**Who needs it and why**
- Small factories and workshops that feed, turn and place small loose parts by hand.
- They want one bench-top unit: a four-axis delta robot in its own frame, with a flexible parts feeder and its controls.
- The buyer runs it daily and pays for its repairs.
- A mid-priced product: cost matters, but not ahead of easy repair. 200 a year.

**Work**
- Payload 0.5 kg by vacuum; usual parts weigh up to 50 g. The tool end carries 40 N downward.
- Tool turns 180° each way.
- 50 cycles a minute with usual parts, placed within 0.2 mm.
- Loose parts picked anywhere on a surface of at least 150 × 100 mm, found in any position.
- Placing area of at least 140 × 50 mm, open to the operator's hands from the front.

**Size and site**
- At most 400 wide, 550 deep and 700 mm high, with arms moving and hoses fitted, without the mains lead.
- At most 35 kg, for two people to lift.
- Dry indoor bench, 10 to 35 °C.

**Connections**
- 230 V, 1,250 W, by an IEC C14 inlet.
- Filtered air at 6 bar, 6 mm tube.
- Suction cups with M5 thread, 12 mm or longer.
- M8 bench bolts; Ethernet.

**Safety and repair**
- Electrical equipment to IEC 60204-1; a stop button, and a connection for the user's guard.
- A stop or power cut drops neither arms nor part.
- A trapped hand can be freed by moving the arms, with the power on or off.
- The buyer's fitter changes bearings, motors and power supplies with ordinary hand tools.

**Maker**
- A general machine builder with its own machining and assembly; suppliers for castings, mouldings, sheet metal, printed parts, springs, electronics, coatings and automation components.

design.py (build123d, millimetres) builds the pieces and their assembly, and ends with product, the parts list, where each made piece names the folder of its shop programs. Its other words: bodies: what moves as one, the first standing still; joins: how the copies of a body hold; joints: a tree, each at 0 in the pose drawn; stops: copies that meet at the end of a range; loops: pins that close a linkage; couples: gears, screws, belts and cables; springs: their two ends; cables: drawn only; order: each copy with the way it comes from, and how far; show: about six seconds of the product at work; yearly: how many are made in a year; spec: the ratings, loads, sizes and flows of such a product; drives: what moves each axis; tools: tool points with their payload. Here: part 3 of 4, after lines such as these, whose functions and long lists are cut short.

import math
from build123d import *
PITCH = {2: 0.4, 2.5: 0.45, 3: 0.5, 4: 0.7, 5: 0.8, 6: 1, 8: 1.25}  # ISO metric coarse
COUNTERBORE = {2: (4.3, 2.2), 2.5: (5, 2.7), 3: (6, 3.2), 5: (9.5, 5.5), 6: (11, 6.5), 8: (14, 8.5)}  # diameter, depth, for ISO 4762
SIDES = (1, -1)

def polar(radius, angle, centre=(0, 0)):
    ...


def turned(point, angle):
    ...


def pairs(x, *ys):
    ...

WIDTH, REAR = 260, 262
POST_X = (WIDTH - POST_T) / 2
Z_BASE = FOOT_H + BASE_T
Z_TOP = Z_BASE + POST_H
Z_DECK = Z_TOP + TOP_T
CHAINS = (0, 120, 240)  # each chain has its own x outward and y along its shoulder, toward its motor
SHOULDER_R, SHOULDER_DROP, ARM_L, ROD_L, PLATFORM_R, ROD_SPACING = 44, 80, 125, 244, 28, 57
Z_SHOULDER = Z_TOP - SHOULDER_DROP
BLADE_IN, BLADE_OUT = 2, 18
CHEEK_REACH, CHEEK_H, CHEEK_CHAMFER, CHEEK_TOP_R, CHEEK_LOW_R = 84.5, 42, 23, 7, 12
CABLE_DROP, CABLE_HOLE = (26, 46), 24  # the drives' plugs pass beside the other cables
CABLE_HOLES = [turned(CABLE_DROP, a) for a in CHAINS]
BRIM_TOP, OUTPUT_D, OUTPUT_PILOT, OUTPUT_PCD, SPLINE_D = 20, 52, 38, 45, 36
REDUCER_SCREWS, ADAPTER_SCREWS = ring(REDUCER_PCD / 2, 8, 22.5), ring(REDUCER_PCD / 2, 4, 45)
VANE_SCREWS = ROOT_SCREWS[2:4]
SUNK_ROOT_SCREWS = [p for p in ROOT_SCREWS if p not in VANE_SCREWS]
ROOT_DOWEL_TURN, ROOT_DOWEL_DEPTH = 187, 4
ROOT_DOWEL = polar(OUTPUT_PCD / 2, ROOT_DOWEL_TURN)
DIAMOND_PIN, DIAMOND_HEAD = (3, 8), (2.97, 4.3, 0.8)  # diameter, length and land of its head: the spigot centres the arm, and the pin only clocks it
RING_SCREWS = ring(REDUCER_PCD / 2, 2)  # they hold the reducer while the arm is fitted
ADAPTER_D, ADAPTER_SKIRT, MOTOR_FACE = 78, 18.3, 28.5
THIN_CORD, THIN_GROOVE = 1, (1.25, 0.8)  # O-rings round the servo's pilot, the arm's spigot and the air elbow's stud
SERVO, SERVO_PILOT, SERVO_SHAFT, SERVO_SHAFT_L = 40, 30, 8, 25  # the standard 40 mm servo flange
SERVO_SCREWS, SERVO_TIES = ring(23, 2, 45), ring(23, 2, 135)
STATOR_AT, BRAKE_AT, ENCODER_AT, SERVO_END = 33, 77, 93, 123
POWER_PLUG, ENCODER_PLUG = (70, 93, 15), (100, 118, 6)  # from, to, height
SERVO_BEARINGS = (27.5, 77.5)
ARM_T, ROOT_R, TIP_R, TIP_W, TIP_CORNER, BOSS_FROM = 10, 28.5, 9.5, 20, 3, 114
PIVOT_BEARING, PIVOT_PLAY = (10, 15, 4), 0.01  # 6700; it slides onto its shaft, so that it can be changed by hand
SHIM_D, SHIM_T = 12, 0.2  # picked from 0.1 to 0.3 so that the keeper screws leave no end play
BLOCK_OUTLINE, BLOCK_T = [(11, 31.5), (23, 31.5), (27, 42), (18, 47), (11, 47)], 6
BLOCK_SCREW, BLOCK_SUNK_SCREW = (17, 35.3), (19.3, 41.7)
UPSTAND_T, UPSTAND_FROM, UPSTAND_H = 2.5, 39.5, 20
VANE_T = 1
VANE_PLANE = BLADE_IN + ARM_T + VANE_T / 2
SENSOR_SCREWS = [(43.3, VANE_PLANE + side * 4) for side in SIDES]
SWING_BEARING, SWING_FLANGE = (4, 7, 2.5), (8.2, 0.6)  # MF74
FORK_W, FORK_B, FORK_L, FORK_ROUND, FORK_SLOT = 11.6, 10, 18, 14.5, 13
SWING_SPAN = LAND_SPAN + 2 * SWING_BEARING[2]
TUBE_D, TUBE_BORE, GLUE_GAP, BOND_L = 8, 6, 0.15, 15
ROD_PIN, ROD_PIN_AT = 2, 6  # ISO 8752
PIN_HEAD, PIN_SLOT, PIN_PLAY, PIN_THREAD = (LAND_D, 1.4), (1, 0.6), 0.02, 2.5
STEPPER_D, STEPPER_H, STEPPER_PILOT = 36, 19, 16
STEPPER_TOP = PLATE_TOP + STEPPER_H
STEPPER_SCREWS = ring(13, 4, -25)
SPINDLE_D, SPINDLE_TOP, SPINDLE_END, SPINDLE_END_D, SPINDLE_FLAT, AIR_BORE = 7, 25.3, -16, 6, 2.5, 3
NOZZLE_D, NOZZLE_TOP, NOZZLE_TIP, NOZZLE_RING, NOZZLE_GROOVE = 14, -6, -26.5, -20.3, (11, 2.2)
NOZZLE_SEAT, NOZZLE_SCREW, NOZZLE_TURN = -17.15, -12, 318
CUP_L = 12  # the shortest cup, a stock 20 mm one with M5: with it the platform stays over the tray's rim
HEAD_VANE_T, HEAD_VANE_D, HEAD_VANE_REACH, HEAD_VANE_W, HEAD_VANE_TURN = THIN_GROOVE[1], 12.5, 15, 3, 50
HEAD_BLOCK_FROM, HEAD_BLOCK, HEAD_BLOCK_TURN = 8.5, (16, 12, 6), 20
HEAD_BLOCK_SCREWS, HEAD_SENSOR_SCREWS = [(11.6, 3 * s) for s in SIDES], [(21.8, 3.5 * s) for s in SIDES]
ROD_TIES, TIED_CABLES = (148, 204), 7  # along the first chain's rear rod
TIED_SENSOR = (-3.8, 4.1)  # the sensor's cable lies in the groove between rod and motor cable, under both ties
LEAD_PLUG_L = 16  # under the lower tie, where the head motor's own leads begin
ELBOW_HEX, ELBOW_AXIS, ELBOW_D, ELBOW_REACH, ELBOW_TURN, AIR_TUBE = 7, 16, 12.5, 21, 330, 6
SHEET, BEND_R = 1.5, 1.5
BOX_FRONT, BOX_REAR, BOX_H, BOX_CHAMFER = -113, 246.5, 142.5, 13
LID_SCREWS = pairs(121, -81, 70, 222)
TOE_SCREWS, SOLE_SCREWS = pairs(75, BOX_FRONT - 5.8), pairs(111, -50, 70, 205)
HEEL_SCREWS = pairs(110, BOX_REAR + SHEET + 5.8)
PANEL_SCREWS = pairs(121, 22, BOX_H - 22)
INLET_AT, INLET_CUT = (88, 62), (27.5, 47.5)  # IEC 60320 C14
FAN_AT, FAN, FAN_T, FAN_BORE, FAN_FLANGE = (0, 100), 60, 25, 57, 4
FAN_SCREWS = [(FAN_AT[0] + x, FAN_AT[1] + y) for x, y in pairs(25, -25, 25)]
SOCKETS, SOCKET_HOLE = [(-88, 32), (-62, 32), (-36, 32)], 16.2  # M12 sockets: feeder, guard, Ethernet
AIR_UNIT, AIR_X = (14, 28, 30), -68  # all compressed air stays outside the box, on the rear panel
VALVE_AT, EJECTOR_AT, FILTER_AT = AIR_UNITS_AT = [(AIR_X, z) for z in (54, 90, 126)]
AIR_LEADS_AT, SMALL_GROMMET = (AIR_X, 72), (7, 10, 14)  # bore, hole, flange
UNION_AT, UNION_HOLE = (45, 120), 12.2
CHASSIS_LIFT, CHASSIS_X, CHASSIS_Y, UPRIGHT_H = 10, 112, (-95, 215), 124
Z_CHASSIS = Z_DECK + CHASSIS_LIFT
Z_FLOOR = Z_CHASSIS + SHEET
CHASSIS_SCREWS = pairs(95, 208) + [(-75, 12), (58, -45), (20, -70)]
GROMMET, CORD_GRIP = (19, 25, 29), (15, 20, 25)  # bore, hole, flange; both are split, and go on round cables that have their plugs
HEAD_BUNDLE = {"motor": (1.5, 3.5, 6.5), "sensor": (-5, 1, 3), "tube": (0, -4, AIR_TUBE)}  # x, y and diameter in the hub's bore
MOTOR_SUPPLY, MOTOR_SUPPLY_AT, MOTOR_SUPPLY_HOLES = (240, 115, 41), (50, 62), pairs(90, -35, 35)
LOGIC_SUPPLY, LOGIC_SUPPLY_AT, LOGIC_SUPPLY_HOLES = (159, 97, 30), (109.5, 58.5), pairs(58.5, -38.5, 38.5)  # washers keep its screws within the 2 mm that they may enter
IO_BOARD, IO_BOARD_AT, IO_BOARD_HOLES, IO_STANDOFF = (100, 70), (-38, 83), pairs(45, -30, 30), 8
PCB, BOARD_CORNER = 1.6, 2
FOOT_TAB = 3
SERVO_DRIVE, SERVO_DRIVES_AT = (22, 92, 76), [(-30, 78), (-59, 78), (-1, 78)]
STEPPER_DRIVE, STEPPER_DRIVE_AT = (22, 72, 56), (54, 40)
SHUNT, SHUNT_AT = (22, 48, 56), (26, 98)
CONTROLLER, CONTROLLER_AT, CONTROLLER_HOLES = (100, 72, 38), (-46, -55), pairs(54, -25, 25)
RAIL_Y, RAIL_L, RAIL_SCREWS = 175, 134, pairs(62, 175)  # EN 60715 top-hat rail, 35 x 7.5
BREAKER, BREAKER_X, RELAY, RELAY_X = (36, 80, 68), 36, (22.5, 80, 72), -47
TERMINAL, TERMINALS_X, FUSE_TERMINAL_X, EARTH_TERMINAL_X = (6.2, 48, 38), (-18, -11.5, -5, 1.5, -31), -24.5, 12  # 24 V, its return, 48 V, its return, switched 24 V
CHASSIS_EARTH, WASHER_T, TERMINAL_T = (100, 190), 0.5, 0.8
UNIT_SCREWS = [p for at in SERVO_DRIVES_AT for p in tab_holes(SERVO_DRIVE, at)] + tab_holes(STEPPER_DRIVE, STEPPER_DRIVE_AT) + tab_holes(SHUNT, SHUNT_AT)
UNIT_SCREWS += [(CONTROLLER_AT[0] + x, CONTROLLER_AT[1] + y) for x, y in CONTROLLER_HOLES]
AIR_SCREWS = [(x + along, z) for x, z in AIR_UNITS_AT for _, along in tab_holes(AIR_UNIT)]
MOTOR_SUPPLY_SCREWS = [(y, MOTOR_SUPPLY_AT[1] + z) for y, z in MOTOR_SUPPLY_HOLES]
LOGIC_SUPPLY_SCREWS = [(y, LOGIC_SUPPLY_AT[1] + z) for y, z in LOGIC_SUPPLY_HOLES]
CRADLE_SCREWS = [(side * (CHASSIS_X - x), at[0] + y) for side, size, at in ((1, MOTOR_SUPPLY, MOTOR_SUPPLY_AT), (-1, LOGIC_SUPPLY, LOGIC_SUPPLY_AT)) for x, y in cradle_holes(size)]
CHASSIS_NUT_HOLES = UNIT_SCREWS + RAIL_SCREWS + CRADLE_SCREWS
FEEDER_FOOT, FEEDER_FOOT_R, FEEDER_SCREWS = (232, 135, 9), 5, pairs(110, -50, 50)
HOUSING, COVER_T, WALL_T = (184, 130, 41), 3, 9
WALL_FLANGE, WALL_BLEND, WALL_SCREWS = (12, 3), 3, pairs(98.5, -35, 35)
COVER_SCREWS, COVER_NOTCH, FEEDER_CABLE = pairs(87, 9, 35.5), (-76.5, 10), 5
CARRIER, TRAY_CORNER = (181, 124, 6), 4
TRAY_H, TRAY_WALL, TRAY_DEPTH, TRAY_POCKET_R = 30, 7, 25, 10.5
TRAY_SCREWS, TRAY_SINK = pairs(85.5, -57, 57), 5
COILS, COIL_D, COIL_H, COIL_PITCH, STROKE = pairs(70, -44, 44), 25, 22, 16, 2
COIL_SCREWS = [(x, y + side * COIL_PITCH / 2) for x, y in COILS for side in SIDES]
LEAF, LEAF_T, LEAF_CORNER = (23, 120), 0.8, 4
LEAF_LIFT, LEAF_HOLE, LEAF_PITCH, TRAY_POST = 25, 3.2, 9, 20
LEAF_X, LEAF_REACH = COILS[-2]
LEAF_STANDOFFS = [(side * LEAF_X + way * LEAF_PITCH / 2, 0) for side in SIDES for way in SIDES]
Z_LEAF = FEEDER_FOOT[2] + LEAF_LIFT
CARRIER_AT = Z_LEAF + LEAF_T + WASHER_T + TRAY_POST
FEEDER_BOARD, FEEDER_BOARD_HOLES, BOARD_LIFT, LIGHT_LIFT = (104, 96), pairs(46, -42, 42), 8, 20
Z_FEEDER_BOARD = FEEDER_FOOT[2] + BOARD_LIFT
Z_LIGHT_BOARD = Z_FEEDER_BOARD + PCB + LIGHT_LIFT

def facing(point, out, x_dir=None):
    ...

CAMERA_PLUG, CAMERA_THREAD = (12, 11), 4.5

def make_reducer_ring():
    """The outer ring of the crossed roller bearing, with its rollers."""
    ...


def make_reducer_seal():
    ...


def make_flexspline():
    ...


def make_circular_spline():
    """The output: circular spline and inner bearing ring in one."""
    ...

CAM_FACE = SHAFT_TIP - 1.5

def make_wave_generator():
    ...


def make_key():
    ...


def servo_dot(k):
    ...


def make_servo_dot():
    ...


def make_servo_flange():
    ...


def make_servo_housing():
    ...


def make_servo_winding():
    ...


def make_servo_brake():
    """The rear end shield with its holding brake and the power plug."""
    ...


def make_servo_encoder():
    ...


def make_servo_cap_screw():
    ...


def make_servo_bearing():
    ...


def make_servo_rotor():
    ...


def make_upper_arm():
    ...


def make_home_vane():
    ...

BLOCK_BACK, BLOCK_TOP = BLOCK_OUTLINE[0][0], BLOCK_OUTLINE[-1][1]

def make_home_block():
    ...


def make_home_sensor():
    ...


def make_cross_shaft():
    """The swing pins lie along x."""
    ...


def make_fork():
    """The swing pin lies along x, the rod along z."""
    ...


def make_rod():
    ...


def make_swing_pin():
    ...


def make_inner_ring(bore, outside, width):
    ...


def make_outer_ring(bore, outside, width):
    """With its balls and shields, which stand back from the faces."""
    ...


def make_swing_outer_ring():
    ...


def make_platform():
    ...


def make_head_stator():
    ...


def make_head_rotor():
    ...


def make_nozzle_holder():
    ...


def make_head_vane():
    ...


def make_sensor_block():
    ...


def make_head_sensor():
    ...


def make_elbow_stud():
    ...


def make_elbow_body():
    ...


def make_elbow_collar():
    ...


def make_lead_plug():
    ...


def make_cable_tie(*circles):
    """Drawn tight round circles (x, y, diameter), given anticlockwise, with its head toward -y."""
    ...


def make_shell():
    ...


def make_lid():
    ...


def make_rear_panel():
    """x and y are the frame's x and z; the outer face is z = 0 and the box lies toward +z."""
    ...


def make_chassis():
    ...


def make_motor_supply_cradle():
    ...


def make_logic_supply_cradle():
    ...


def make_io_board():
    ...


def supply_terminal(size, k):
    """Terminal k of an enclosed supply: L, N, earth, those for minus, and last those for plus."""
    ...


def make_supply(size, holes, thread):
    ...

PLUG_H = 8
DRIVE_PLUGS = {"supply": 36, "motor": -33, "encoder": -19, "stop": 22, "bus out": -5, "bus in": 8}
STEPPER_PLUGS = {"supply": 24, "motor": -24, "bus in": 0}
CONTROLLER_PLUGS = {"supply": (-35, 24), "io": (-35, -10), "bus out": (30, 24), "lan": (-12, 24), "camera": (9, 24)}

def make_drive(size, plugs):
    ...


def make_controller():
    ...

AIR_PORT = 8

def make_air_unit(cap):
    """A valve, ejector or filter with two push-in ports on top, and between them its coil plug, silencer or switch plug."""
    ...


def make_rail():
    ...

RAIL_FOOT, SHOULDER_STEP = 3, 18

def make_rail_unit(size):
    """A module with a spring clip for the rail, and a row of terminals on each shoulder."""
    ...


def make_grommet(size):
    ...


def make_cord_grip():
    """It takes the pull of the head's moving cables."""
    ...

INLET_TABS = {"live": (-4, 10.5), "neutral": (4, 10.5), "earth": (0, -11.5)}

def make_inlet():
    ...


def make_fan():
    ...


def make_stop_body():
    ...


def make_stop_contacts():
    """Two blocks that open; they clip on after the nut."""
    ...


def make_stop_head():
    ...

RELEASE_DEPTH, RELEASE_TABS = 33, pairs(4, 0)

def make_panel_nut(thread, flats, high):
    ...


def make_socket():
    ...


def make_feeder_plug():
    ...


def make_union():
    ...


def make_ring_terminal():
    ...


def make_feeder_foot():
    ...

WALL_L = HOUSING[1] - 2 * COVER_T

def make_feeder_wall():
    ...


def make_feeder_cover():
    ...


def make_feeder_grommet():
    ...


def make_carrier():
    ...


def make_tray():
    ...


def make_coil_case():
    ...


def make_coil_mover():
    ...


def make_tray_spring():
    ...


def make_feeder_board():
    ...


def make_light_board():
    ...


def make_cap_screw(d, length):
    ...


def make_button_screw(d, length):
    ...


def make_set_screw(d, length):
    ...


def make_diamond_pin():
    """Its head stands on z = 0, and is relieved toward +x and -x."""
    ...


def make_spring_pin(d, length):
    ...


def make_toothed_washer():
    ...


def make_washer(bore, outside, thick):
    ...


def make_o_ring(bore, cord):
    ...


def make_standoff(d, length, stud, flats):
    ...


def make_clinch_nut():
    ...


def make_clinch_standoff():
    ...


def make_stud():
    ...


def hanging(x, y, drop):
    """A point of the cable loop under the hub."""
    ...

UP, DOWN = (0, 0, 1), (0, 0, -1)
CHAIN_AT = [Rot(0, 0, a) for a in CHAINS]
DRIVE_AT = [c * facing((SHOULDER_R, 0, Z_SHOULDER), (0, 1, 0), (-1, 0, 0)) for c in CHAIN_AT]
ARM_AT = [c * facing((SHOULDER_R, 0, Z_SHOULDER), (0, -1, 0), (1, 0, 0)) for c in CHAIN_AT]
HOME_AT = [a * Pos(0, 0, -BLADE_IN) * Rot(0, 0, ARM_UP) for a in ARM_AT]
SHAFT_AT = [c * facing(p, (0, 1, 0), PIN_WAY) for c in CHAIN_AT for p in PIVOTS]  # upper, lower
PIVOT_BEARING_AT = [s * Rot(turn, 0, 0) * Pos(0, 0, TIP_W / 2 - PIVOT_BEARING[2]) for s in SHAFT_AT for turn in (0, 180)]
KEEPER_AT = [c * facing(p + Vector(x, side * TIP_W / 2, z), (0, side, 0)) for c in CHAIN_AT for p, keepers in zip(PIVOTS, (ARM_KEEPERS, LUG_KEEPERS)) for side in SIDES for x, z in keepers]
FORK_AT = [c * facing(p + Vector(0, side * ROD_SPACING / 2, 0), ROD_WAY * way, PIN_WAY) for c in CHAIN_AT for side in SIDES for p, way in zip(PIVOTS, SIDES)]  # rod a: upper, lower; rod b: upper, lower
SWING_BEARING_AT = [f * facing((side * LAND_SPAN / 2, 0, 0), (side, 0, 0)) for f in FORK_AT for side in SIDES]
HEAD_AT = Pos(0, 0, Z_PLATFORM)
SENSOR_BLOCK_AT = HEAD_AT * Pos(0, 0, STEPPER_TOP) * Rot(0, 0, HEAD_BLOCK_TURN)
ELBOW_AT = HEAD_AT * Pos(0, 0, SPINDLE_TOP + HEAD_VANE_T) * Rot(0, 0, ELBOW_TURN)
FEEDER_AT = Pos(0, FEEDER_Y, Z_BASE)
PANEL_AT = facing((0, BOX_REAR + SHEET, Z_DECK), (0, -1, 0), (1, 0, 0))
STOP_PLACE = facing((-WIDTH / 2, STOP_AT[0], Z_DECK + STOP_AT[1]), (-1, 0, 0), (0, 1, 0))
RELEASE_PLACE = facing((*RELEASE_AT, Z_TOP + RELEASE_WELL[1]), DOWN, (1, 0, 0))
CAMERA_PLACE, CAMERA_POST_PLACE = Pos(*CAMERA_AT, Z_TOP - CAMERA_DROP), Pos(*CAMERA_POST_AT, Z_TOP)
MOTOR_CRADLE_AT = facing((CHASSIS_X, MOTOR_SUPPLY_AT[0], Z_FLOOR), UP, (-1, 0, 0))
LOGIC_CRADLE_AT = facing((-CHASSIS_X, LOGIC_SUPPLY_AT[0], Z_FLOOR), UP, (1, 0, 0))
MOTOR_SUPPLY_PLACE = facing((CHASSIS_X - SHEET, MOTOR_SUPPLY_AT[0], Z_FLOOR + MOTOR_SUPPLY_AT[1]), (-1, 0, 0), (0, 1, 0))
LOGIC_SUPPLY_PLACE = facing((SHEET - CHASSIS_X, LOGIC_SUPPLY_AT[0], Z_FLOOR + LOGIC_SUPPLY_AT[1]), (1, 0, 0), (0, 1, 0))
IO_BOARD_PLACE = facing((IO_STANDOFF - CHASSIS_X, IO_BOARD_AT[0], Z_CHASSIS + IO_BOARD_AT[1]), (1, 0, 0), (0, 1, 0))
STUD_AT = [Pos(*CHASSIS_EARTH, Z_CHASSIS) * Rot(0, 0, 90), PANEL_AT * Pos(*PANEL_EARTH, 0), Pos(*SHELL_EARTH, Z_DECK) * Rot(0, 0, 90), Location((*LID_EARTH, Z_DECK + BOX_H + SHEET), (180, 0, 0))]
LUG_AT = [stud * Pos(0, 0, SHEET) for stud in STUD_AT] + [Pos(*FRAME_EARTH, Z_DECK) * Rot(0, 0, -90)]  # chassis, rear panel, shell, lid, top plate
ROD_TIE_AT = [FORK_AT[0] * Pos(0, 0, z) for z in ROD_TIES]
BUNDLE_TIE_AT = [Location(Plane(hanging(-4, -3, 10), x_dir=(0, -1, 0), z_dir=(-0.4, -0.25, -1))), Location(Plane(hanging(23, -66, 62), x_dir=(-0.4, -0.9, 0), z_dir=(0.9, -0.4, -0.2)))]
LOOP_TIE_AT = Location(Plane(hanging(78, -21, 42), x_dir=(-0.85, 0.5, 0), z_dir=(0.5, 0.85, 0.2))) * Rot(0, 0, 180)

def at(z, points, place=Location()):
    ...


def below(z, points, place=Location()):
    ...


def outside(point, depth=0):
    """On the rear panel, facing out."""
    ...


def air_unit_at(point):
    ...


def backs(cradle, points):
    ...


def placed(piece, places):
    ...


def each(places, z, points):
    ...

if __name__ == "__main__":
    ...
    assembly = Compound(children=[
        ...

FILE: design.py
        *placed(make_o_ring(OUTPUT_PILOT, THIN_CORD), each(ARM_AT, THIN_GROOVE[1] / 2, [(0, 0)])),  # Arm seal
        *placed(make_reducer_ring(), DRIVE_AT),  # Reducer bearing ring
        *placed(make_cap_screw(2.5, 12), each(DRIVE_AT, BLADE_OUT - COUNTERBORE[2.5][1], RING_SCREWS)),  # Ring screw
        *placed(make_reducer_seal(), DRIVE_AT),  # Reducer lip seal
        *placed(make_flexspline(), DRIVE_AT),  # Flexspline
        *placed(make_circular_spline(), DRIVE_AT),  # Circular spline
        *placed(make_wave_generator(), DRIVE_AT),  # Wave generator
        *placed(make_key(), DRIVE_AT),  # Key
        *placed(make_cap_screw(3, 6), [p for d in DRIVE_AT for p in below(CAM_FACE, [(0, 0)], d)]),  # Shaft screw
        *placed(make_servo_flange(), DRIVE_AT),  # Servo flange
        *placed(make_servo_housing(), DRIVE_AT),  # Servo housing
        *placed(make_servo_winding(), DRIVE_AT),  # Servo stator
        *placed(make_servo_brake(), DRIVE_AT),  # Servo brake
        *placed(make_servo_encoder(), DRIVE_AT),  # Servo encoder
        *placed(make_servo_cap_screw(), each(DRIVE_AT, SERVO_END - 2.5, SERVO_TIES)),  # Servo cap screw
        *placed(make_servo_dot(), [d * servo_dot(k) for d in DRIVE_AT for k in (0, 1)]),  # Servo grub screw
        *placed(make_servo_bearing(), [d * Pos(0, 0, z) for d in DRIVE_AT for z in SERVO_BEARINGS]),  # Servo bearing
        *placed(make_servo_rotor(), DRIVE_AT),  # Servo rotor
        *placed(make_cap_screw(4, 10), each(DRIVE_AT, STATOR_AT, SERVO_SCREWS)),  # Servo screw
        *placed(make_cap_screw(3, 12), each(DRIVE_AT, MOTOR_FACE - COUNTERBORE[3][1], ADAPTER_SCREWS)),  # Adapter screw
        *placed(make_cap_screw(3, 25), each(DRIVE_AT, MOTOR_FACE, REDUCER_SCREWS)),  # Reducer screw
        *placed(make_upper_arm(), ARM_AT),  # Upper arm
        *placed(make_diamond_pin(), [a * Pos(*ROOT_DOWEL, -DIAMOND_HEAD[1]) * Rot(0, 0, ROOT_DOWEL_TURN) for a in ARM_AT]),  # Arm dowel
        *placed(make_cap_screw(3, 12), each(ARM_AT, ARM_T - COUNTERBORE[3][1], SUNK_ROOT_SCREWS)),  # Arm screw
        *placed(make_home_vane(), each(ARM_AT, ARM_T, [(0, 0)])),  # Home vane
        *placed(make_cap_screw(3, 16), each(ARM_AT, ARM_T + VANE_T, VANE_SCREWS)),  # Vane screw
        *placed(make_home_block(), HOME_AT),  # Home block
        *placed(make_cap_screw(3, 10), each(HOME_AT, BLOCK_T, [BLOCK_SCREW])),  # Block screw
        *placed(make_cap_screw(3, 8), each(HOME_AT, BLOCK_T - COUNTERBORE[3][1], [BLOCK_SUNK_SCREW])),  # Sunk block screw
        *placed(make_home_sensor(), HOME_AT),  # Home sensor
        *placed(make_cap_screw(2, 8), [h * facing((BLOCK_BACK + UPSTAND_T, y, z), (1, 0, 0)) for h in HOME_AT for y, z in SENSOR_SCREWS]),  # Home sensor screw
        *placed(make_cross_shaft(), SHAFT_AT),  # Cross shaft
        *placed(make_washer(PIVOT_BEARING[0] + 0.05, SHIM_D, SHIM_T), each(PIVOT_BEARING_AT, -SHIM_T, [(0, 0)])),  # Pivot shim
        *placed(make_inner_ring(*PIVOT_BEARING), PIVOT_BEARING_AT),  # Pivot bearing inner ring
        *placed(make_outer_ring(*PIVOT_BEARING), PIVOT_BEARING_AT),  # Pivot bearing outer ring
        *placed(make_button_screw(2.5, 5), KEEPER_AT),  # Keeper screw
        *placed(make_fork(), FORK_AT),  # Fork
        *placed(make_rod(), each(FORK_AT[::2], FORK_L, [(0, 0)])),  # Rod
        *placed(make_spring_pin(ROD_PIN, TUBE_D), [f * facing((0, -TUBE_D / 2, FORK_L + ROD_PIN_AT), (0, 1, 0)) for f in FORK_AT]),  # Rod pin
        *placed(make_inner_ring(*SWING_BEARING), SWING_BEARING_AT),  # Swing bearing inner ring
        *placed(make_swing_outer_ring(), SWING_BEARING_AT),  # Swing bearing outer ring

        *placed(make_swing_pin(), [f * facing((-SWING_SPAN / 2, 0, 0), (-1, 0, 0)) for f in FORK_AT]),  # Swing pin
        *placed(make_button_screw(PIN_THREAD, 5), [f * facing((SWING_SPAN / 2, 0, 0), (1, 0, 0)) for f in FORK_AT]),  # Swing screw
        *placed(make_cable_tie((0, 0, TUBE_D), (0, (TUBE_D + TIED_CABLES) / 2, TIED_CABLES), (*TIED_SENSOR, HEAD_BUNDLE["sensor"][2])), ROD_TIE_AT),  # Rod cable tie
        ROD_TIE_AT[1] * Pos(0, (TUBE_D + TIED_CABLES) / 2, 0) * make_lead_plug(),  # Head lead plug-1
        *placed(make_cable_tie((-2.3, 0, 9), (2.3, 0, 9)), BUNDLE_TIE_AT),  # Bundle cable tie
        LOOP_TIE_AT * make_cable_tie((0, 0, 6.6), (0, 4.8, 3.1)),  # Loop cable tie-1
        HEAD_AT * make_platform(),  # Platform-1
        HEAD_AT * make_head_stator(),  # Head motor stator-1
        HEAD_AT * make_head_rotor(),  # Head motor rotor-1
        *placed(make_cap_screw(2, 25), at(STEPPER_TOP, STEPPER_SCREWS, HEAD_AT)),  # Head motor screw
        HEAD_AT * Rot(0, 0, NOZZLE_TURN) * make_nozzle_holder(),  # Nozzle holder-1
        HEAD_AT * Rot(0, 0, NOZZLE_TURN) * facing((SPINDLE_FLAT + 4, 0, NOZZLE_SCREW), (1, 0, 0)) * make_set_screw(3, 4),  # Nozzle screw-1
        HEAD_AT * Pos(0, 0, NOZZLE_RING) * make_o_ring(NOZZLE_GROOVE[0], 2),  # Nozzle ring-1
        HEAD_AT * Pos(0, 0, (NOZZLE_SEAT + SPINDLE_END) / 2) * make_o_ring(AIR_BORE, 1.5),  # Nozzle seal-1
        HEAD_AT * Pos(0, 0, SPINDLE_TOP) * Rot(0, 0, HEAD_VANE_TURN) * make_head_vane(),  # Head vane-1
        HEAD_AT * Pos(0, 0, SPINDLE_TOP + HEAD_VANE_T / 2) * make_o_ring(5, THIN_CORD),  # Elbow seal-1
        SENSOR_BLOCK_AT * make_sensor_block(),  # Sensor block-1
        *placed(make_cap_screw(2, 8), at(HEAD_BLOCK[2] - COUNTERBORE[2][1], HEAD_BLOCK_SCREWS, SENSOR_BLOCK_AT)),  # Sensor block screw
        SENSOR_BLOCK_AT * Pos(0, 0, HEAD_BLOCK[2]) * make_head_sensor(),  # Head sensor-1
        *placed(make_cap_screw(2, 8), at(HEAD_BLOCK[2] + 2, HEAD_SENSOR_SCREWS, SENSOR_BLOCK_AT)),  # Head sensor screw
        ELBOW_AT * make_elbow_stud(),  # Rotary elbow stud-1
        ELBOW_AT * make_elbow_body(),  # Rotary elbow body-1
        ELBOW_AT * make_elbow_collar(),  # Rotary elbow collar-1
        FEEDER_AT * make_feeder_foot(),  # Feeder foot-1
        *placed(make_cap_screw(5, 16), at(FEEDER_FOOT[2], FEEDER_SCREWS, FEEDER_AT)),  # Feeder screw
        *placed(make_feeder_wall(), [FEEDER_AT * Pos(0, 0, FEEDER_FOOT[2]) * Rot(0, 0, a) for a in (0, 180)]),  # Feeder wall
        *placed(make_cap_screw(3, 10), at(FEEDER_FOOT[2] + WALL_FLANGE[1], WALL_SCREWS, FEEDER_AT)),  # Wall screw
        *placed(make_feeder_cover(), [FEEDER_AT * facing((0, y, FEEDER_FOOT[2]), (0, -1, 0), (1, 0, 0)) for y in (-WALL_L / 2, HOUSING[1] / 2)]),  # Feeder cover
        FEEDER_AT * facing((COVER_NOTCH[0], HOUSING[1] / 2, FEEDER_FOOT[2]), (0, -1, 0), (1, 0, 0)) * make_feeder_grommet(),  # Feeder grommet-1
        *placed(make_button_screw(3, 8), [FEEDER_AT * facing((x, end * HOUSING[1] / 2, FEEDER_FOOT[2] + z), (0, end, 0)) for end in (-1, 1) for x, z in COVER_SCREWS]),  # Cover screw
        *placed(make_coil_case(), at(FEEDER_FOOT[2], COILS, FEEDER_AT)),  # Voice coil case
        *placed(make_coil_mover(), at(FEEDER_FOOT[2], COILS, FEEDER_AT)),  # Voice coil mover
        *placed(make_cap_screw(3, 10), below(COUNTERBORE[3][1], COIL_SCREWS, FEEDER_AT)),  # Coil screw
        *placed(make_standoff(3, LEAF_LIFT, 6, 5.5), at(FEEDER_FOOT[2], LEAF_STANDOFFS, FEEDER_AT)),  # Spring standoff
        *placed(make_tray_spring(), at(Z_LEAF, pairs(LEAF_X, 0), FEEDER_AT)),  # Tray spring
        *placed(make_washer(3.2, 7, WASHER_T), at(Z_LEAF + LEAF_T, LEAF_STANDOFFS + COILS, FEEDER_AT)),  # Spring washer
        *placed(make_button_screw(3, 8), at(Z_LEAF + LEAF_T + WASHER_T, LEAF_STANDOFFS, FEEDER_AT)),  # Spring screw
        *placed(make_standoff(3, TRAY_POST, 6, 5.5), at(CARRIER_AT - TRAY_POST, COILS, FEEDER_AT)),  # Tray post
        *placed(make_standoff(3, BOARD_LIFT, 6, 5.5), at(FEEDER_FOOT[2], FEEDER_BOARD_HOLES, FEEDER_AT)),  # Board standoff
        FEEDER_AT * Pos(0, 0, Z_FEEDER_BOARD) * make_feeder_board(),  # Feeder board-1
        *placed(make_standoff(3, LIGHT_LIFT, 6, 5.5), at(Z_FEEDER_BOARD + PCB, FEEDER_BOARD_HOLES, FEEDER_AT)),  # Light standoff
        FEEDER_AT * Pos(0, 0, Z_LIGHT_BOARD) * make_light_board(),  # Light board-1
        *placed(make_button_screw(3, 6), at(Z_LIGHT_BOARD + PCB, FEEDER_BOARD_HOLES, FEEDER_AT) + at(PCB, IO_BOARD_HOLES, IO_BOARD_PLACE)),  # Board screw
        FEEDER_AT * Pos(0, 0, CARRIER_AT) * make_carrier(),  # Carrier-1
        *placed(make_cap_screw(3, 8), at(CARRIER_AT + CARRIER[2] - COUNTERBORE[3][1], COILS, FEEDER_AT)),  # Carrier screw
        FEEDER_AT * Pos(0, 0, CARRIER_AT + CARRIER[2]) * make_tray(),  # Tray-1
        *placed(make_cap_screw(3, 30), at(CARRIER_AT + CARRIER[2] + TRAY_H - TRAY_SINK, TRAY_SCREWS, FEEDER_AT)),  # Tray screw
        Pos(0, 0, Z_DECK) * make_shell(),  # Shell-1
        *placed(make_clinch_nut(), below(Z_DECK + BOX_H - SHEET, LID_SCREWS) + at(2 * SHEET, PANEL_SCREWS, PANEL_AT) + below(Z_CHASSIS, CHASSIS_NUT_HOLES) + at(SHEET, AIR_SCREWS, PANEL_AT)),  # Clinch nut
        Pos(0, 0, Z_DECK + BOX_H) * make_lid(),  # Lid-1
        PANEL_AT * make_rear_panel(),  # Rear panel-1
        *placed(make_button_screw(3, 6), at(Z_DECK + SHEET, TOE_SCREWS + SOLE_SCREWS + HEEL_SCREWS) + [outside(p) for p in PANEL_SCREWS] + at(Z_DECK + BOX_H + SHEET, LID_SCREWS)),  # Box screw
        *placed(make_standoff(4, CHASSIS_LIFT, 8, 7), at(Z_DECK, CHASSIS_SCREWS)),  # Chassis standoff
        Pos(0, 0, Z_CHASSIS) * make_chassis(),  # Chassis-1
        *placed(make_button_screw(4, 8), at(Z_FLOOR, CHASSIS_SCREWS)),  # Chassis screw
        *placed(make_grommet(GROMMET), at(Z_FLOOR, CABLE_HOLES)),  # Grommet
        Pos(0, 0, Z_FLOOR) * make_cord_grip(),  # Head cord grip-1
        MOTOR_CRADLE_AT * make_motor_supply_cradle(),  # Motor supply cradle-1
        LOGIC_CRADLE_AT * make_logic_supply_cradle(),  # Logic supply cradle-1
        *placed(make_button_screw(3, 6), at(Z_FLOOR + SHEET, CRADLE_SCREWS)),  # Cradle screw
        MOTOR_SUPPLY_PLACE * make_supply(MOTOR_SUPPLY, MOTOR_SUPPLY_HOLES, 4),  # Motor supply-1
        *placed(make_button_screw(4, 5), backs(MOTOR_CRADLE_AT, MOTOR_SUPPLY_SCREWS)),  # Motor supply screw
        LOGIC_SUPPLY_PLACE * make_supply(LOGIC_SUPPLY, LOGIC_SUPPLY_HOLES, 3),  # Logic supply-1
        *placed(make_washer(3.2, 7, WASHER_T), backs(LOGIC_CRADLE_AT, LOGIC_SUPPLY_SCREWS)),  # Logic supply washer
        *placed(make_button_screw(3, 4), each(backs(LOGIC_CRADLE_AT, LOGIC_SUPPLY_SCREWS), WASHER_T, [(0, 0)])),  # Logic supply screw
        *placed(make_clinch_standoff(), at(-IO_STANDOFF, IO_BOARD_HOLES, IO_BOARD_PLACE)),  # Clinch standoff
        IO_BOARD_PLACE * make_io_board(),  # IO board-1
        *placed(make_drive(SERVO_DRIVE, DRIVE_PLUGS), at(Z_FLOOR, SERVO_DRIVES_AT)),  # Servo drive
        Pos(*STEPPER_DRIVE_AT, Z_FLOOR) * make_drive(STEPPER_DRIVE, STEPPER_PLUGS),  # Stepper drive-1
        Pos(*SHUNT_AT, Z_FLOOR) * make_drive(SHUNT, {"supply": 0}),  # Shunt regulator-1
        Pos(*CONTROLLER_AT, Z_FLOOR) * make_controller(),  # Controller-1
        air_unit_at(VALVE_AT) * make_air_unit(12),  # Air valve-1
        air_unit_at(EJECTOR_AT) * make_air_unit(5),  # Ejector-1
        air_unit_at(FILTER_AT) * make_air_unit(10),  # Vacuum filter-1
        *placed(make_button_screw(3, 8), [outside(p, -FOOT_TAB) for p in AIR_SCREWS]),  # Air unit screw
        outside(AIR_LEADS_AT) * make_grommet(SMALL_GROMMET),  # Panel grommet-1
        *placed(make_button_screw(3, 8), at(Z_FLOOR + FOOT_TAB, UNIT_SCREWS) + at(Z_FLOOR + 1, RAIL_SCREWS)),  # Unit screw
        Pos(0, RAIL_Y, Z_FLOOR) * make_rail(),  # Rail-1
        Pos(BREAKER_X, RAIL_Y, Z_FLOOR) * make_rail_unit(BREAKER),  # Breaker-1
        Pos(RELAY_X, RAIL_Y, Z_FLOOR) * make_rail_unit(RELAY),  # Safety relay-1
        *placed(make_rail_unit(TERMINAL), at(Z_FLOOR, [(x, RAIL_Y) for x in TERMINALS_X])),  # Terminal
        Pos(FUSE_TERMINAL_X, RAIL_Y, Z_FLOOR) * make_rail_unit(TERMINAL),  # Fuse terminal-1
        Pos(EARTH_TERMINAL_X, RAIL_Y, Z_FLOOR) * make_rail_unit(TERMINAL),  # Earth terminal-1
        *placed(make_stud(), STUD_AT),  # Earth stud
        *placed(make_ring_terminal(), LUG_AT),  # Earth ring terminal
        *placed(make_toothed_washer(), each(LUG_AT, TERMINAL_T, [(0, 0)])),  # Earth lock washer
        *placed(make_panel_nut(4, 7, 3.2), each(LUG_AT[:-1], TERMINAL_T + WASHER_T, [(0, 0)])),  # Earth nut
        LUG_AT[-1] * Pos(0, 0, TERMINAL_T + WASHER_T) * make_button_screw(4, 8),  # Earth screw-1
        outside(INLET_AT) * make_inlet(),  # Mains inlet-1
        PANEL_AT * Pos(*FAN_AT, SHEET) * make_fan(),  # Fan-1
        *placed(make_button_screw(4, 10), [outside(p) for p in FAN_SCREWS]),  # Fan screw
        *placed(make_panel_nut(4, 7, 3.2), at(SHEET + FAN_FLANGE, FAN_SCREWS, PANEL_AT)),  # Fan nut
        STOP_PLACE * make_stop_body(),  # Stop button body-1
        STOP_PLACE * make_stop_head(),  # Stop button head-1
        STOP_PLACE * Location((0, 0, -SHEET), (180, 0, 0)) * make_washer(22, 29, 6),  # Stop button nut-1
        STOP_PLACE * make_stop_contacts(),  # Stop button contacts-1
        outside(SOCKETS[0]) * make_socket(),  # Feeder socket-1
        outside(SOCKETS[1]) * make_socket(),  # Guard socket-1
        outside(SOCKETS[2]) * make_socket(),  # Network socket-1
        PANEL_AT * Pos(*SOCKETS[0], SHEET) * make_panel_nut(16, 19, 3),  # Feeder socket nut-1
        PANEL_AT * Pos(*SOCKETS[1], SHEET) * make_panel_nut(16, 19, 3),  # Guard socket nut-1
        PANEL_AT * Pos(*SOCKETS[2], SHEET) * make_panel_nut(16, 19, 3),  # Network socket nut-1
        outside(SOCKETS[0]) * make_feeder_plug(),  # Feeder plug-1
        outside(UNION_AT) * make_union(),  # Air union-1
        PANEL_AT * Pos(*UNION_AT, SHEET) * make_panel_nut(12, 17, 4),  # Air union nut-1
    ])


# ================================================================ wiring
IO_PLUGS = {"supply": (-41, 0), "controller": (42, 0), "release": (26, -8), **{name: (-30 + 12 * k, 27) for k, name in enumerate(("brake 1", "brake 2", "brake 3", "valve", "fan", "stop"))},
            **{name: (-28 + 14 * k, -27) for k, name in enumerate(("home 1", "home 2", "home 3", "home 4", "vacuum"))}}
FEEDER_PLUGS = {"supply": (-22, 40), "light": (22, 40), **{f"coil {k + 1}": (math.copysign(44, x), math.copysign(22, y)) for k, (x, y) in enumerate(COILS)}}
LIGHT_PLUG, PLUG_MATED, PLUG_PITCH = (36, 55), 9.8, 2.5  # under the light board; JST XH
SMALL_PLUG_PITCH, POWER_PLUG_PITCH = 2, 3.96  # JST PH and VH
ENCODER_LIFT = (0, 0, 12)  # the front motor's encoder cable stands in a freer arc
WIRE_RUN = Z_DECK + BOX_H - 18  # the loom's height under the lid
BEND_RADIUS = 3  # cable diameters
SWITCHED = 4  # the terminal behind the safety relay


def spot(place, x=0, y=0, z=0):
    return (place * Pos(x, y, z)).position


def cable(d, finish, *points):
    """Through points on the frame, (body, point) or (body, point, way); without a way it heads from the point before to the point after."""
    stops = [p if isinstance(p, tuple) and isinstance(p[0], str) else ("frame", p) for p in points]
    legs = [(Vector(b[1]) - Vector(a[1])).normalized() for a, b in zip(stops, stops[1:])]
    ways = [stop[2] if len(stop) > 2 else (a + b).normalized() for stop, a, b in zip(stops, legs[:1] + legs, legs + legs[-1:])]
    return {"d": d, "finish": finish, "through": [[stop[0], [round(v, 2) for v in stop[1]], [round(v, 3) for v in way]] for stop, way in zip(stops, ways)]}


def bends(d, *points):
    """Straight from corner to corner, with each corner rounded to the cable's bend radius."""
    corners = [Vector(p) for p in points]
    corners = corners[:1] + [b for a, b in zip(corners, corners[1:]) if (b - a).length > 0.1]
    turn = lambda a, b, c: (b - a).get_angle(c - b)
    corners = corners[:1] + [b for a, b, c in zip(corners, corners[1:], corners[2:]) if turn(a, b, c) > 1] + corners[-1:]
    legs = [b - a for a, b in zip(corners, corners[1:])]
    wanted = [0] + [BEND_RADIUS * d * math.tan(math.radians(a.get_angle(b) / 2)) for a, b in zip(legs, legs[1:])] + [0]
    room = [min(1, (leg.length - 0.2) / (a + b + 0.01)) for leg, a, b in zip(legs, wanted, wanted[1:])]
    setback = [0] + [want * min(a, b) for want, a, b in zip(wanted[1:], room, room[1:])] + [0]
    ways = [leg.normalized() for leg in legs]
    return [("frame", p, way) for k, way in enumerate(ways) for p in (corners[k] + way * setback[k], corners[k + 1] - way * setback[k + 1])]


def lead(point, way=UP, free=15):
    """A terminal, and the straight run in front of it."""
    return [Vector(point), Vector(point) + Vector(way) * free]


def raised(run, z):
    """An upright lead, drawn out to a height."""
    return [run[0], Vector(run[0].X, run[0].Y, max(z, run[1].Z))] if run[1].Z - run[0].Z > 10 else run


def link(d, finish, start, end, *via):
    """Between two terminals, over the tops of the units."""
    first, last = (via[0][2], via[-1][2]) if via else (end[-1].Z, start[-1].Z)
    return cable(d, finish, *bends(d, *raised(start, first), *via, *raised(end, last)[::-1]))


def twin(run, apart, colours=("red plastic", "black plastic"), pins=None):
    """A cable as two leads, side by side; on its first straight they lie as the pins of its plug do."""
    steps = 2 * [pins or apart] + (len(run["through"]) - 2) * [apart]
    shifted = lambda side: [[body, [round(v + side * by, 2) for v, by in zip(point, step)], way] for (body, point, way), step in zip(run["through"], steps)]
    return [{"d": run["d"], "finish": colour, "through": shifted(side)} for side, colour in zip(SIDES, colours)]


def drive_plug(k, name):
    return lead((SERVO_DRIVES_AT[k][0], SERVO_DRIVES_AT[k][1] + DRIVE_PLUGS[name], Z_FLOOR + SERVO_DRIVE[2] + PLUG_H))


def stepper_plug(name):
    return lead((STEPPER_DRIVE_AT[0], STEPPER_DRIVE_AT[1] + STEPPER_PLUGS[name], Z_FLOOR + STEPPER_DRIVE[2] + PLUG_H))


def controller_plug(name):
    return lead(Vector(*CONTROLLER_AT, Z_FLOOR + CONTROLLER[2] + PLUG_H) + Vector(CONTROLLER_PLUGS[name]))


def io_plug(name):
    return lead(spot(IO_BOARD_PLACE, *IO_PLUGS[name], PCB), (1, 0, 0), 18)


def rail_screw(x, size, side):
    return lead((x, RAIL_Y + side * 3 * size[1] / 8, Z_FLOOR + size[2] - SHOULDER_STEP), free=26)


def supply_screw(volts, k):
    place, size, way = (MOTOR_SUPPLY_PLACE, MOTOR_SUPPLY, -1) if volts == 48 else (LOGIC_SUPPLY_PLACE, LOGIC_SUPPLY, 1)
    return lead(spot(place, *supply_terminal(size, k)), (way, 0, 0), 20)


def air_port(unit, side):
    return lead(spot(air_unit_at(unit), 0, side * AIR_PORT, AIR_UNIT[2] + PLUG_H), (0, 1, 0), 20)


def behind(point, depth, shift=(0, 0), free=9):
    return lead(spot(outside(point), *shift, -depth), (0, -1, 0), free)


def earth_lug(k):
    return [spot(LUG_AT[k], 0, y, 2.2) for y in (17, 26)]


def shoulder_cables(k):
    """Along the motor's back to the column, and up through the top plate."""
    on_chain = lambda *points: [spot(CHAIN_AT[k], *p) for p in points]
    (x, y), top, lift = CABLE_DROP, Z_SHOULDER + SERVO / 2, ENCODER_LIFT[k]
    rise = lambda dx, dy: on_chain(*[(x + dx, y + dy, z) for z in (Z_TOP - 6, Z_FLOOR + 8)])
    power = on_chain((SHOULDER_R, POWER_PLUG[0], top + 6), (SHOULDER_R, POWER_PLUG[0] - 3, top + 6), (SHOULDER_R - 5, POWER_PLUG[0] - 17, top + 12), (x + 5, y - 1, top + 32))
    encoder = on_chain((SHOULDER_R, ENCODER_PLUG[1] - 4, top + ENCODER_PLUG[2]), (SHOULDER_R - 4, ENCODER_PLUG[1] - 11, top + 10), (SHOULDER_R - 14, POWER_PLUG[1], top + 8 + lift / 2), (x + 2, POWER_PLUG[0], top + 9 + lift), (x - 2, y + 7, top + 24 + lift))
    sensor = HOME_AT[(k + 1) % 3]
    home = [spot(sensor, BLOCK_BACK - 3, BLOCK_TOP + out, VANE_PLANE) for out in (0, 8)]
    runs, over = [], WIRE_RUN - (1 if k == 0 else 8)
    for d, way, (mouth, up), plug, z in ((6.5, power, rise(3.3, -1.8), drive_plug(k, "motor"), over), (6, encoder, rise(-2.6, 3), drive_plug(k, "encoder"), over + 7)):
        runs.append(cable(d, "black rubber", *way, mouth, *bends(d, *raised(lead(up), z), *raised(plug, z)[::-1])))
    (mouth, up), plug = rise(-3.5, -4), io_plug(f"home {(k + 1) % 3 + 1}")
    return runs + [cable(2.2, "black rubber", *bends(2.2, *home, mouth - Vector(0, 0, 6), *raised(lead(up), Z_FLOOR + 72), *([(22, 4, Z_FLOOR + 72)] if k == 0 else []), (-66, -16, Z_FLOOR + 72), *plug[::-1]))]


def camera_cable():
    """Under the top plate to the first chain's cable hole."""
    plug, hole = spot(CAMERA_PLACE, z=CAMERA_PLUG[1] / 2), Vector(CABLE_HOLES[0]) + Vector(3.6, 5.2)
    corner = Vector(hole.X, hole.Y, plug.Z)
    over = Z_FLOOR + 92
    return cable(5, "black rubber", *bends(5, plug + (corner - plug).normalized() * CAMERA_PLUG[0] / 2, corner, (hole.X, hole.Y, over), *raised(controller_plug("camera"), over)[::-1]))


def head_cables():
    """Down the hub's bore, round a free loop that is long enough for the platform's farthest pose, and along the first chain's rear rod."""
    def down(name, start, z):
        x, y, d = HEAD_BUNDLE[name]
        return bends(d, *raised(start, z), (x, y, z), (x, y, Z_SHOULDER - CHEEK_H + 6))

    tied = lambda place, x, y: [spot(place, x, y, z) for z in (-3, 3)]
    along = lambda x, y, *zs: [("rod 1a", spot(FORK_AT[0], x, y, z)) for z in zs]
    on_head = lambda *points: [("platform", spot(HEAD_AT, *p)) for p in points]
    free = lambda *points: [hanging(*p) for p in points]
    (upper, lower), beside, (first, second) = BUNDLE_TIE_AT, (TUBE_D + TIED_CABLES) / 2, ROD_TIES
    arch = [spot(FORK_AT[0], *TIED_SENSOR, z) for z in (second + 2, second + 11)] + [spot(HEAD_AT, 27, 21, z) for z in (27, 54)] + [spot(SENSOR_BLOCK_AT, 16.7, 0, HEAD_BLOCK[2] + z) for z in (32, 13.5)]
    sensor = [("platform", point, way) for _, point, way in bends(HEAD_BUNDLE["sensor"][2], *arch)[2:]]
    tube = [("elbow body", spot(ELBOW_AT, ELBOW_REACH + x, 0, ELBOW_AXIS)) for x in (18, 4, -12)]
    motor_loop = [*tied(upper, -3.2, 0.9), *free((-10, -11, 31), (-8, -31, 45), (3, -51, 55)), *tied(lower, -3.2, -0.9), *free((46, -64, 59), (64, -45, 50)), *tied(LOOP_TIE_AT, 0, 0), *free((90, 2, 41), (95, 17, 53))]
    sensor_loop = [*tied(upper, 0, -2.8), *free((-19, -14, 35), (-19, -40, 52), (-2, -58, 63)), *tied(lower, 0, 2.8), *free((47, -65, 64), (64, -44, 55)), *tied(LOOP_TIE_AT, 0, 4.8), *free((86, 4, 47), (89, 20, 59))]
    tube_loop = [*tied(upper, 3.3, 0.9), *free((-12, -18, 29), (-11, -38, 44), (2, -57, 55)), *tied(lower, 3.3, -0.9), *free((43, -79, 70), (60, -82, 81), (71, -73, 95)), *[("elbow body", p) for p in free((68, -55, 109), (53, -36, 115))]]
    leads = cable(1.2, "red plastic", *along(0, beside, second + LEAD_PLUG_L / 2), *on_head((41, 19, 20), (34, 17, 19), (30, 16, 27), (25, 16, 32), (20, 18, 26), (18, 17, 14), (*polar(STEPPER_D / 2, 45), 11)))
    return [
        cable(HEAD_BUNDLE["motor"][2], "dark grey rubber", *down("motor", stepper_plug("motor"), WIRE_RUN - 25), *motor_loop, *along(0, beside, first - 12, first, second - LEAD_PLUG_L / 2)),
        *twin(leads, (0, 0, 0.7)), *twin(leads, (0, 1.2, 0), ("blue plastic", "grey plastic")),
        cable(HEAD_BUNDLE["sensor"][2], "black rubber", *down("sensor", io_plug("home 4"), Z_FLOOR + 66), *sensor_loop, *along(*TIED_SENSOR, first - 12, first, second - 8, second), *sensor),
        cable(AIR_TUBE, "clear", *down("tube", behind(UNION_AT, 20, free=200), Z_DECK + UNION_AT[1]), *tube_loop, *tube)]

def box_cables():
    brown, blue, earth, red, grey, yellow = "brown plastic", "blue plastic", "green plastic", "red plastic", "grey plastic", "yellow plastic"
    tab = lambda name: behind(INLET_AT, 32, INLET_TABS[name])
    pole = lambda k, side: rail_screw(BREAKER_X + (9, -9)[k], BREAKER, side)
    relay = lambda k, side: rail_screw(RELAY_X + 7 * k, RELAY, side)
    terminal = lambda k, side: rail_screw(TERMINALS_X[k], TERMINAL, side)
    fuse = lambda side: rail_screw(FUSE_TERMINAL_X, TERMINAL, side)
    bond = lambda side: rail_screw(EARTH_TERMINAL_X, TERMINAL, side)
    high = lambda *points: [(x, y, Z_FLOOR + z) for x, y, z in points]
    small_pins = (0, -SMALL_PLUG_PITCH / 2, 0)

    def to_air(d, plug, unit, cap, shift):
        """From the IO board, out through the rear panel's grommet, to the plug of an air unit."""
        inner, outer = (spot(outside(AIR_LEADS_AT), shift, 0, out) for out in (-22, AIR_UNIT[2] + 22))
        return link(d, grey, io_plug(plug), lead(spot(air_unit_at(unit), z=AIR_UNIT[2] + cap), (0, 1, 0), 22 - cap), *high((inner.X, 10, 116), (inner.X, inner.Y, 116)), tuple(inner), tuple(outer))

    runs = [link(2.6, earth, tab("earth"), earth_lug(0), *high((74, 200, 28))), link(2.6, earth, earth_lug(0), bond(1), *high((74, 190, 84), (40, 192, 84)))]
    runs += [link(2.6, earth, earth_lug(1), bond(1), *high((38, 221, 52))), link(2.6, earth, earth_lug(2), bond(1), *high((30, 221, -4), (15, 219, 50))), link(2.6, earth, earth_lug(4), bond(1), *high((10, 219, 46)))]
    runs += [link(2.6, earth, bond(-1), earth_lug(3), *high((14, 135, 120), (22, 70, 122), (46, 70, 122)))]  # long enough to lay the lid aside
    runs += [link(2.6, earth, bond(-1), supply_screw(48, 2), *high((48, 156, 84))), link(2.6, earth, bond(-1), supply_screw(24, 2), *high((-20, 160, 92), (-60, 178, 92)))]
    for k, (name, colour) in enumerate((("live", brown), ("neutral", blue))):
        runs += [link(2.6, colour, tab(name), pole(k, 1), *high((68, 207, 82))), link(2.6, colour, pole(k, -1), supply_screw(48, k), *high((58, 156, 90))), link(2.6, colour, pole(k, -1), supply_screw(24, k), *high((-20, 150, 98), (-64, 170, 98)))]
    for k, (screw, colour) in enumerate(((-1, red), (3, "black plastic"))):
        runs += [link(3.6, colour, supply_screw(48, screw), terminal(k + 2, 1), *high((52, 182, 98), (18, 192, 94))), link(2.6, colour, supply_screw(24, screw), terminal(k, 1), *high((-54, 178, 102), (-30, 186, 96)))]
        runs += [link(2.6, colour, terminal(k + 2, -1), drive_plug(n, "supply"), *high((SERVO_DRIVES_AT[n][0] / 2, 135, 104))) for n in range(3)]
        over_drives = high((3 * k - 17, 132, 112), (3 * k - 17, 20, 112))
        core = lambda plug: [p + Vector(0, 4 * k - 2, 0) for p in plug]
        runs += [link(2.6, colour, terminal(k + 2, -1), core(lead((*SHUNT_AT, Z_FLOOR + SHUNT[2] + PLUG_H))), *high((18, 128, 84)))]
        runs += [link(2, colour, terminal(k, -1), [p + Vector(0, 0, (k - 0.5) * POWER_PLUG_PITCH) for p in io_plug("supply")], *over_drives, *high((-70, -66, 88))), link(2, colour, terminal(k, -1), core(controller_plug("supply")), *over_drives, *high((-62, -20, 78)))]
        runs += [link(2, colour, terminal((SWITCHED, 1)[k], -1), core(stepper_plug("supply")), over_drives[0], *high((30, 90, 112))), link(2, colour, terminal(k, -1), core(relay(1, -1)))]
        runs += [link(2, colour, (fuse(1), terminal(1, 1))[k], behind(SOCKETS[0], 15, (0, 3 * k)), *high((-26, 212, 56), (-34, 222, 44), (-72, 222, 36)))]
    runs += [link(2, red, terminal(0, 1), relay(1, 1), *high((-24, 196, 88))), link(2, red, relay(1, 1), terminal(SWITCHED, 1), *high((-34, 192, 82)))]  # the relay's fourth contact
    runs += [link(2, red, terminal(SWITCHED, -1), fuse(-1), *high((-36, 134, 52), (-18, 134, 52)))]
    for side, tab_at in zip(SIDES, RELEASE_TABS):
        pin = [p + Vector(0, side * SMALL_PLUG_PITCH, 0) for p in io_plug("release")]
        runs += [link(1.5, grey, lead(spot(RELEASE_PLACE, *tab_at, -RELEASE_DEPTH)), pin, *high((60, -98, 73 + 2 * side), (-66, -98, 73 + 2 * side)))]
    for n, shift in enumerate((-5, 5)):  # the stop button's two channels, and the guard's
        runs += twin(link(1.5, yellow, lead(spot(STOP_PLACE, shift, 0, -47), (1, 0, 0), 8), relay(-1, 1), *high((-75, shift, 88), (-75, 130, 88), (-56, 192, 88))), (0, 0, 1), 2 * [yellow])
        runs += twin(link(1.5, yellow, behind(SOCKETS[1], 15, (0, shift / 2)), relay(0, 1), *high((-56, 221, 60))), (1, 0, 0), 2 * [yellow])
    runs += [link(3, yellow, relay(-1, -1), drive_plug(n, "stop")) for n in range(3)] + [link(3, yellow, relay(0, -1), io_plug("stop"), *high((-72, 100, 112), (-72, 10, 112)))]
    runs += [core for n in range(3) for core in twin(link(1.5, grey, io_plug(f"brake {n + 1}"), drive_plug(n, "motor")), (0, 1, 0))]
    bus = [controller_plug("bus out")] + [drive_plug(n, end) for n in (1, 0, 2) for end in ("bus in", "bus out")] + [stepper_plug("bus in")]
    runs += [link(4.5, "orange plastic", a, b) for a, b in zip(bus[::2], bus[1::2])]
    runs += [link(4.5, "orange plastic", controller_plug("lan"), behind(SOCKETS[2], 15, free=14.5), *high((SOCKETS[2][0], BOX_REAR - 28, 126))), link(5, grey, controller_plug("io"), io_plug("controller"))]
    runs += [link(3, grey, controller_plug("io"), behind(SOCKETS[0], 15, (0, -3), 10), *high((-76, 40, 120), (-76, 160, 120), (SOCKETS[0][0], BOX_REAR - 23.5, 120)))]
    runs += twin(to_air(1.5, "valve", VALVE_AT, 12, 1.8), (0, 0, PLUG_PITCH / 2), pins=small_pins) + [to_air(3, "vacuum", FILTER_AT, 10, -1.4)]
    runs += twin(link(1.5, grey, io_plug("fan"), behind(FAN_AT, SHEET + FAN_T, (22, 22)), *high((-60, 10, 118), (-52, 40, 120), (-34, 170, 120))), (0, 0, 1), pins=small_pins)
    runs += [link(AIR_TUBE, blue, air_port(VALVE_AT, 1), air_port(EJECTOR_AT, 1)), link(AIR_TUBE, "clear", air_port(EJECTOR_AT, -1), air_port(FILTER_AT, -1))]
    return runs + [link(AIR_TUBE, "clear", air_port(FILTER_AT, 1), lead(spot(outside(UNION_AT), z=10), (0, 1, 0), 48))]


def feeder_cables():
    inside = lambda *points: [spot(FEEDER_AT, *p) for p in points]
    plug = lambda name: lead(spot(FEEDER_AT, *FEEDER_PLUGS[name], Z_FEEDER_BOARD + PCB), free=PLUG_MATED + 4.5)
    notch, floor, behind_post = COVER_NOTCH[0], FEEDER_FOOT[2] + COVER_NOTCH[1] / 2, (-POST_X, REAR + 4)
    socket, grip = outside(SOCKETS[0]), inside((notch, WALL_L / 2 + 1, floor))[0]
    sheath = bends(FEEDER_CABLE, grip, *inside((notch, 80, floor)), (-88, 225, Z_BASE + 4), (-100, REAR + 8, Z_BASE + 4), (*behind_post, Z_BASE + 70), (*behind_post, Z_TOP - 60), spot(socket, 0, -45, 21), spot(socket, 0, -20, 21))
    runs = [cable(FEEDER_CABLE, "black rubber", *sheath)]
    runs += twin(cable(1.4, "red plastic", *bends(1.4, *plug("supply"), *inside((-32, 52, 33), (-50, 58.2, floor), (notch, 58.2, floor)), grip)), (0, 0, 0.7))
    for k, (x, y) in enumerate(COILS):
        runs += twin(cable(1.4, "red plastic", *bends(1.4, *plug(f"coil {k + 1}"), *inside((0.76 * x, y / 2, 33), (x, y / 2, 22), (x, y - math.copysign(COIL_D / 2, y), 22)))), (0.5, 0.5, 0))
    turn = Z_LIGHT_BOARD - PLUG_MATED - 4.5
    return runs + twin(cable(1.4, "red plastic", *bends(1.4, *plug("light"), *inside((26, 52, 33), (26, 52, turn), (*LIGHT_PLUG, turn), (*LIGHT_PLUG, Z_LIGHT_BOARD)))), (0.5, -0.5, 0))


# ================================================================ the product
def some(name, count, first=0):
    return [f"{name}-{first + k + 1}" for k in range(count)]


def of(k, *pieces):
    """The k-th set of each piece; a piece is a name, or (name, copies a set)."""
    sets = [(p, 1) if isinstance(p, str) else p for p in pieces]
    return [copy for name, count in sets for copy in some(name, count, k * count)]


def made(name, material, finish, **more):
    return {name: {"folder": name.lower().replace(" ", "_"), "material": material, "finish": finish, **more}}


def bought(name, what, material, finish, grams, *threads, **more):
    return {name: {"bought": what, "material": material, "finish": finish, "grams": grams, **({"threads": [t for group in threads for t in group]} if threads else {}), **more}}


def threads(d, points, start, end, male=False, pitch=None):
    return [{"male": male, "d": d, "pitch": pitch or PITCH[d], "from": [x, y, start], "to": [x, y, end]} for x, y in points]


def put(copies, way=UP, travel=40, **more):
    return {"put": [copies] if isinstance(copies, str) else copies, "from": list(way), "travel": travel, **more}


def axis(place, way=UP):
    return [round(v, 9) for v in spot(place, *way) - spot(place)]


def back(way):
    return [-v for v in way]


def hinge(name, on_body, moves, place, way=UP, **more):
    return {"name": name, "type": "hinge", "on": on_body, "moves": moves, "at": list(spot(place)), "axis": axis(place, way), **more}


def shoulder_angles(x, y, tip):
    """The three arms' angles below level that put the cup's lip there."""
    angles = {}
    for k, a in enumerate(CHAINS):
        out, across = turned((x, y), -a)
        out, drop = out + PLATFORM_R - SHOULDER_R, Z_SHOULDER - (tip + CUP_L - NOZZLE_TIP)
        reach = math.hypot(out, drop)
        angles[f"shoulder {k + 1}"] = round(math.degrees(math.atan2(drop, out) - math.acos((reach ** 2 + ARM_L ** 2 + across ** 2 - ROD_L ** 2) / (2 * ARM_L * reach))), 2)
    return angles


AL, AL_HARD, STAINLESS, GALVANISED = "aluminium 6061-T6", "aluminium 7075-T6", "stainless steel 304", "galvanised steel DX51D"
GREY, DARK, RED, BOX_GREY = "#7d878c anodised aluminium", "#555b7d anodised aluminium", "#d2302c anodised aluminium", "#737d87 paint"
SERVO_UNIT = "servo motor, 40 mm frame, 100 W 48 V 4 A, 0.32 N m, 6000 rpm at most, with 24 V holding brake and 17 bit single-turn encoder"
REDUCER_UNIT = "strain wave reducer, flat unit 14, 50 to 1, 5.4 N m, with crossed roller bearing"
STEPPER_UNIT = "hollow shaft stepper motor, round 36 x 19, 1 A, 0.06 N m"
COIL_UNIT, ELBOW_UNIT = "voice coil actuator 25 x 22 without guide, 1 mm air gap, 24 V, 48 ohm, 5 N, 7 N at most, stroke 4", "rotary push-in elbow M5, 6 mm tube, for vacuum"
STOP_UNIT, UNION_UNIT = "latching mushroom emergency stop, 22 mm mount, two opening contacts, 24 V 3 A", "bulkhead push-in union, 6 mm tube"
RELEASE_UNIT = "hold-to-run push button, 16 mm mount, one closing contact, 24 V 3 A"
SOCKET_UNITS = {f"{name} socket": f"M12 panel socket with M16 nut, coded {code}, 60 V, 4 A" for name, code in (("Feeder", "A, 5 poles"), ("Guard", "B, 5 poles"), ("Network", "D, 4 poles"))}
TIE_UNIT, SWING_UNIT = "black nylon cable tie, 2.5 wide", "flanged ball bearing MF74 ZZ, 4 x 7 x 2.5"
CENTRE = [(0, 0)]
# Screws in the drives, arms, rods, head and feeder are set with medium threadlocker
STANDARD = {
    "Frame dowel": "ISO2338 5x16", "Post screw": "ISO4762 M6x20", "Window screw": "ISO4762 M6x35", "Hub screw": "ISO4762 M8x20", "Shaft screw": "ISO4762 M3x6",
    "Servo screw": "ISO4762 M4x10", "Adapter screw": "ISO4762 M3x12", "Reducer screw": "ISO4762 M3x25", "Arm screw": "ISO4762 M3x12",
    "Vane screw": "ISO4762 M3x16", "Block screw": "ISO4762 M3x10", "Sunk block screw": "ISO4762 M3x8", "Home sensor screw": "ISO4762 M2x8", "Keeper screw": "ISO7380 M2.5x5",
    "Swing screw": "ISO7380 M2.5x5", "Head motor screw": "ISO4762 M2x25", "Nozzle screw": "ISO4026 M3x4", "Sensor block screw": "ISO4762 M2x8",
    "Head sensor screw": "ISO4762 M2x8", "Feeder screw": "ISO4762 M5x16", "Wall screw": "ISO4762 M3x10", "Cover screw": "ISO7380 M3x8", "Coil screw": "ISO4762 M3x10",
    "Board screw": "ISO7380 M3x6", "Carrier screw": "ISO4762 M3x8", "Tray screw": "ISO4762 M3x30", "Clinch nut": "CLINCH M3", "Box screw": "ISO7380 M3x6",
    "Chassis screw": "ISO7380 M4x8", "Motor supply screw": "ISO7380 M4x5", "Logic supply screw": "ISO7380 M3x4", "Clinch standoff": "STANDOFF M3x8", "Unit screw": "ISO7380 M3x8",
    "Earth stud": "STUD M4x12", "Earth nut": "ISO4032 M4", "Earth screw": "ISO7380 M4x8", "Fan screw": "ISO7380 M4x10", "Fan nut": "ISO4032 M4",
    "Logic supply washer": "ISO7089 M3", "Cradle screw": "ISO7380 M3x6", "Air unit screw": "ISO7380 M3x8", "Ring screw": "ISO4762 M2.5x12",
    "Camera post screw": "ISO4762 M5x20", "Camera screw": "ISO4762 M3x12", "Spring screw": "ISO7380 M3x8", "Spring washer": "ISO7089 M3"}
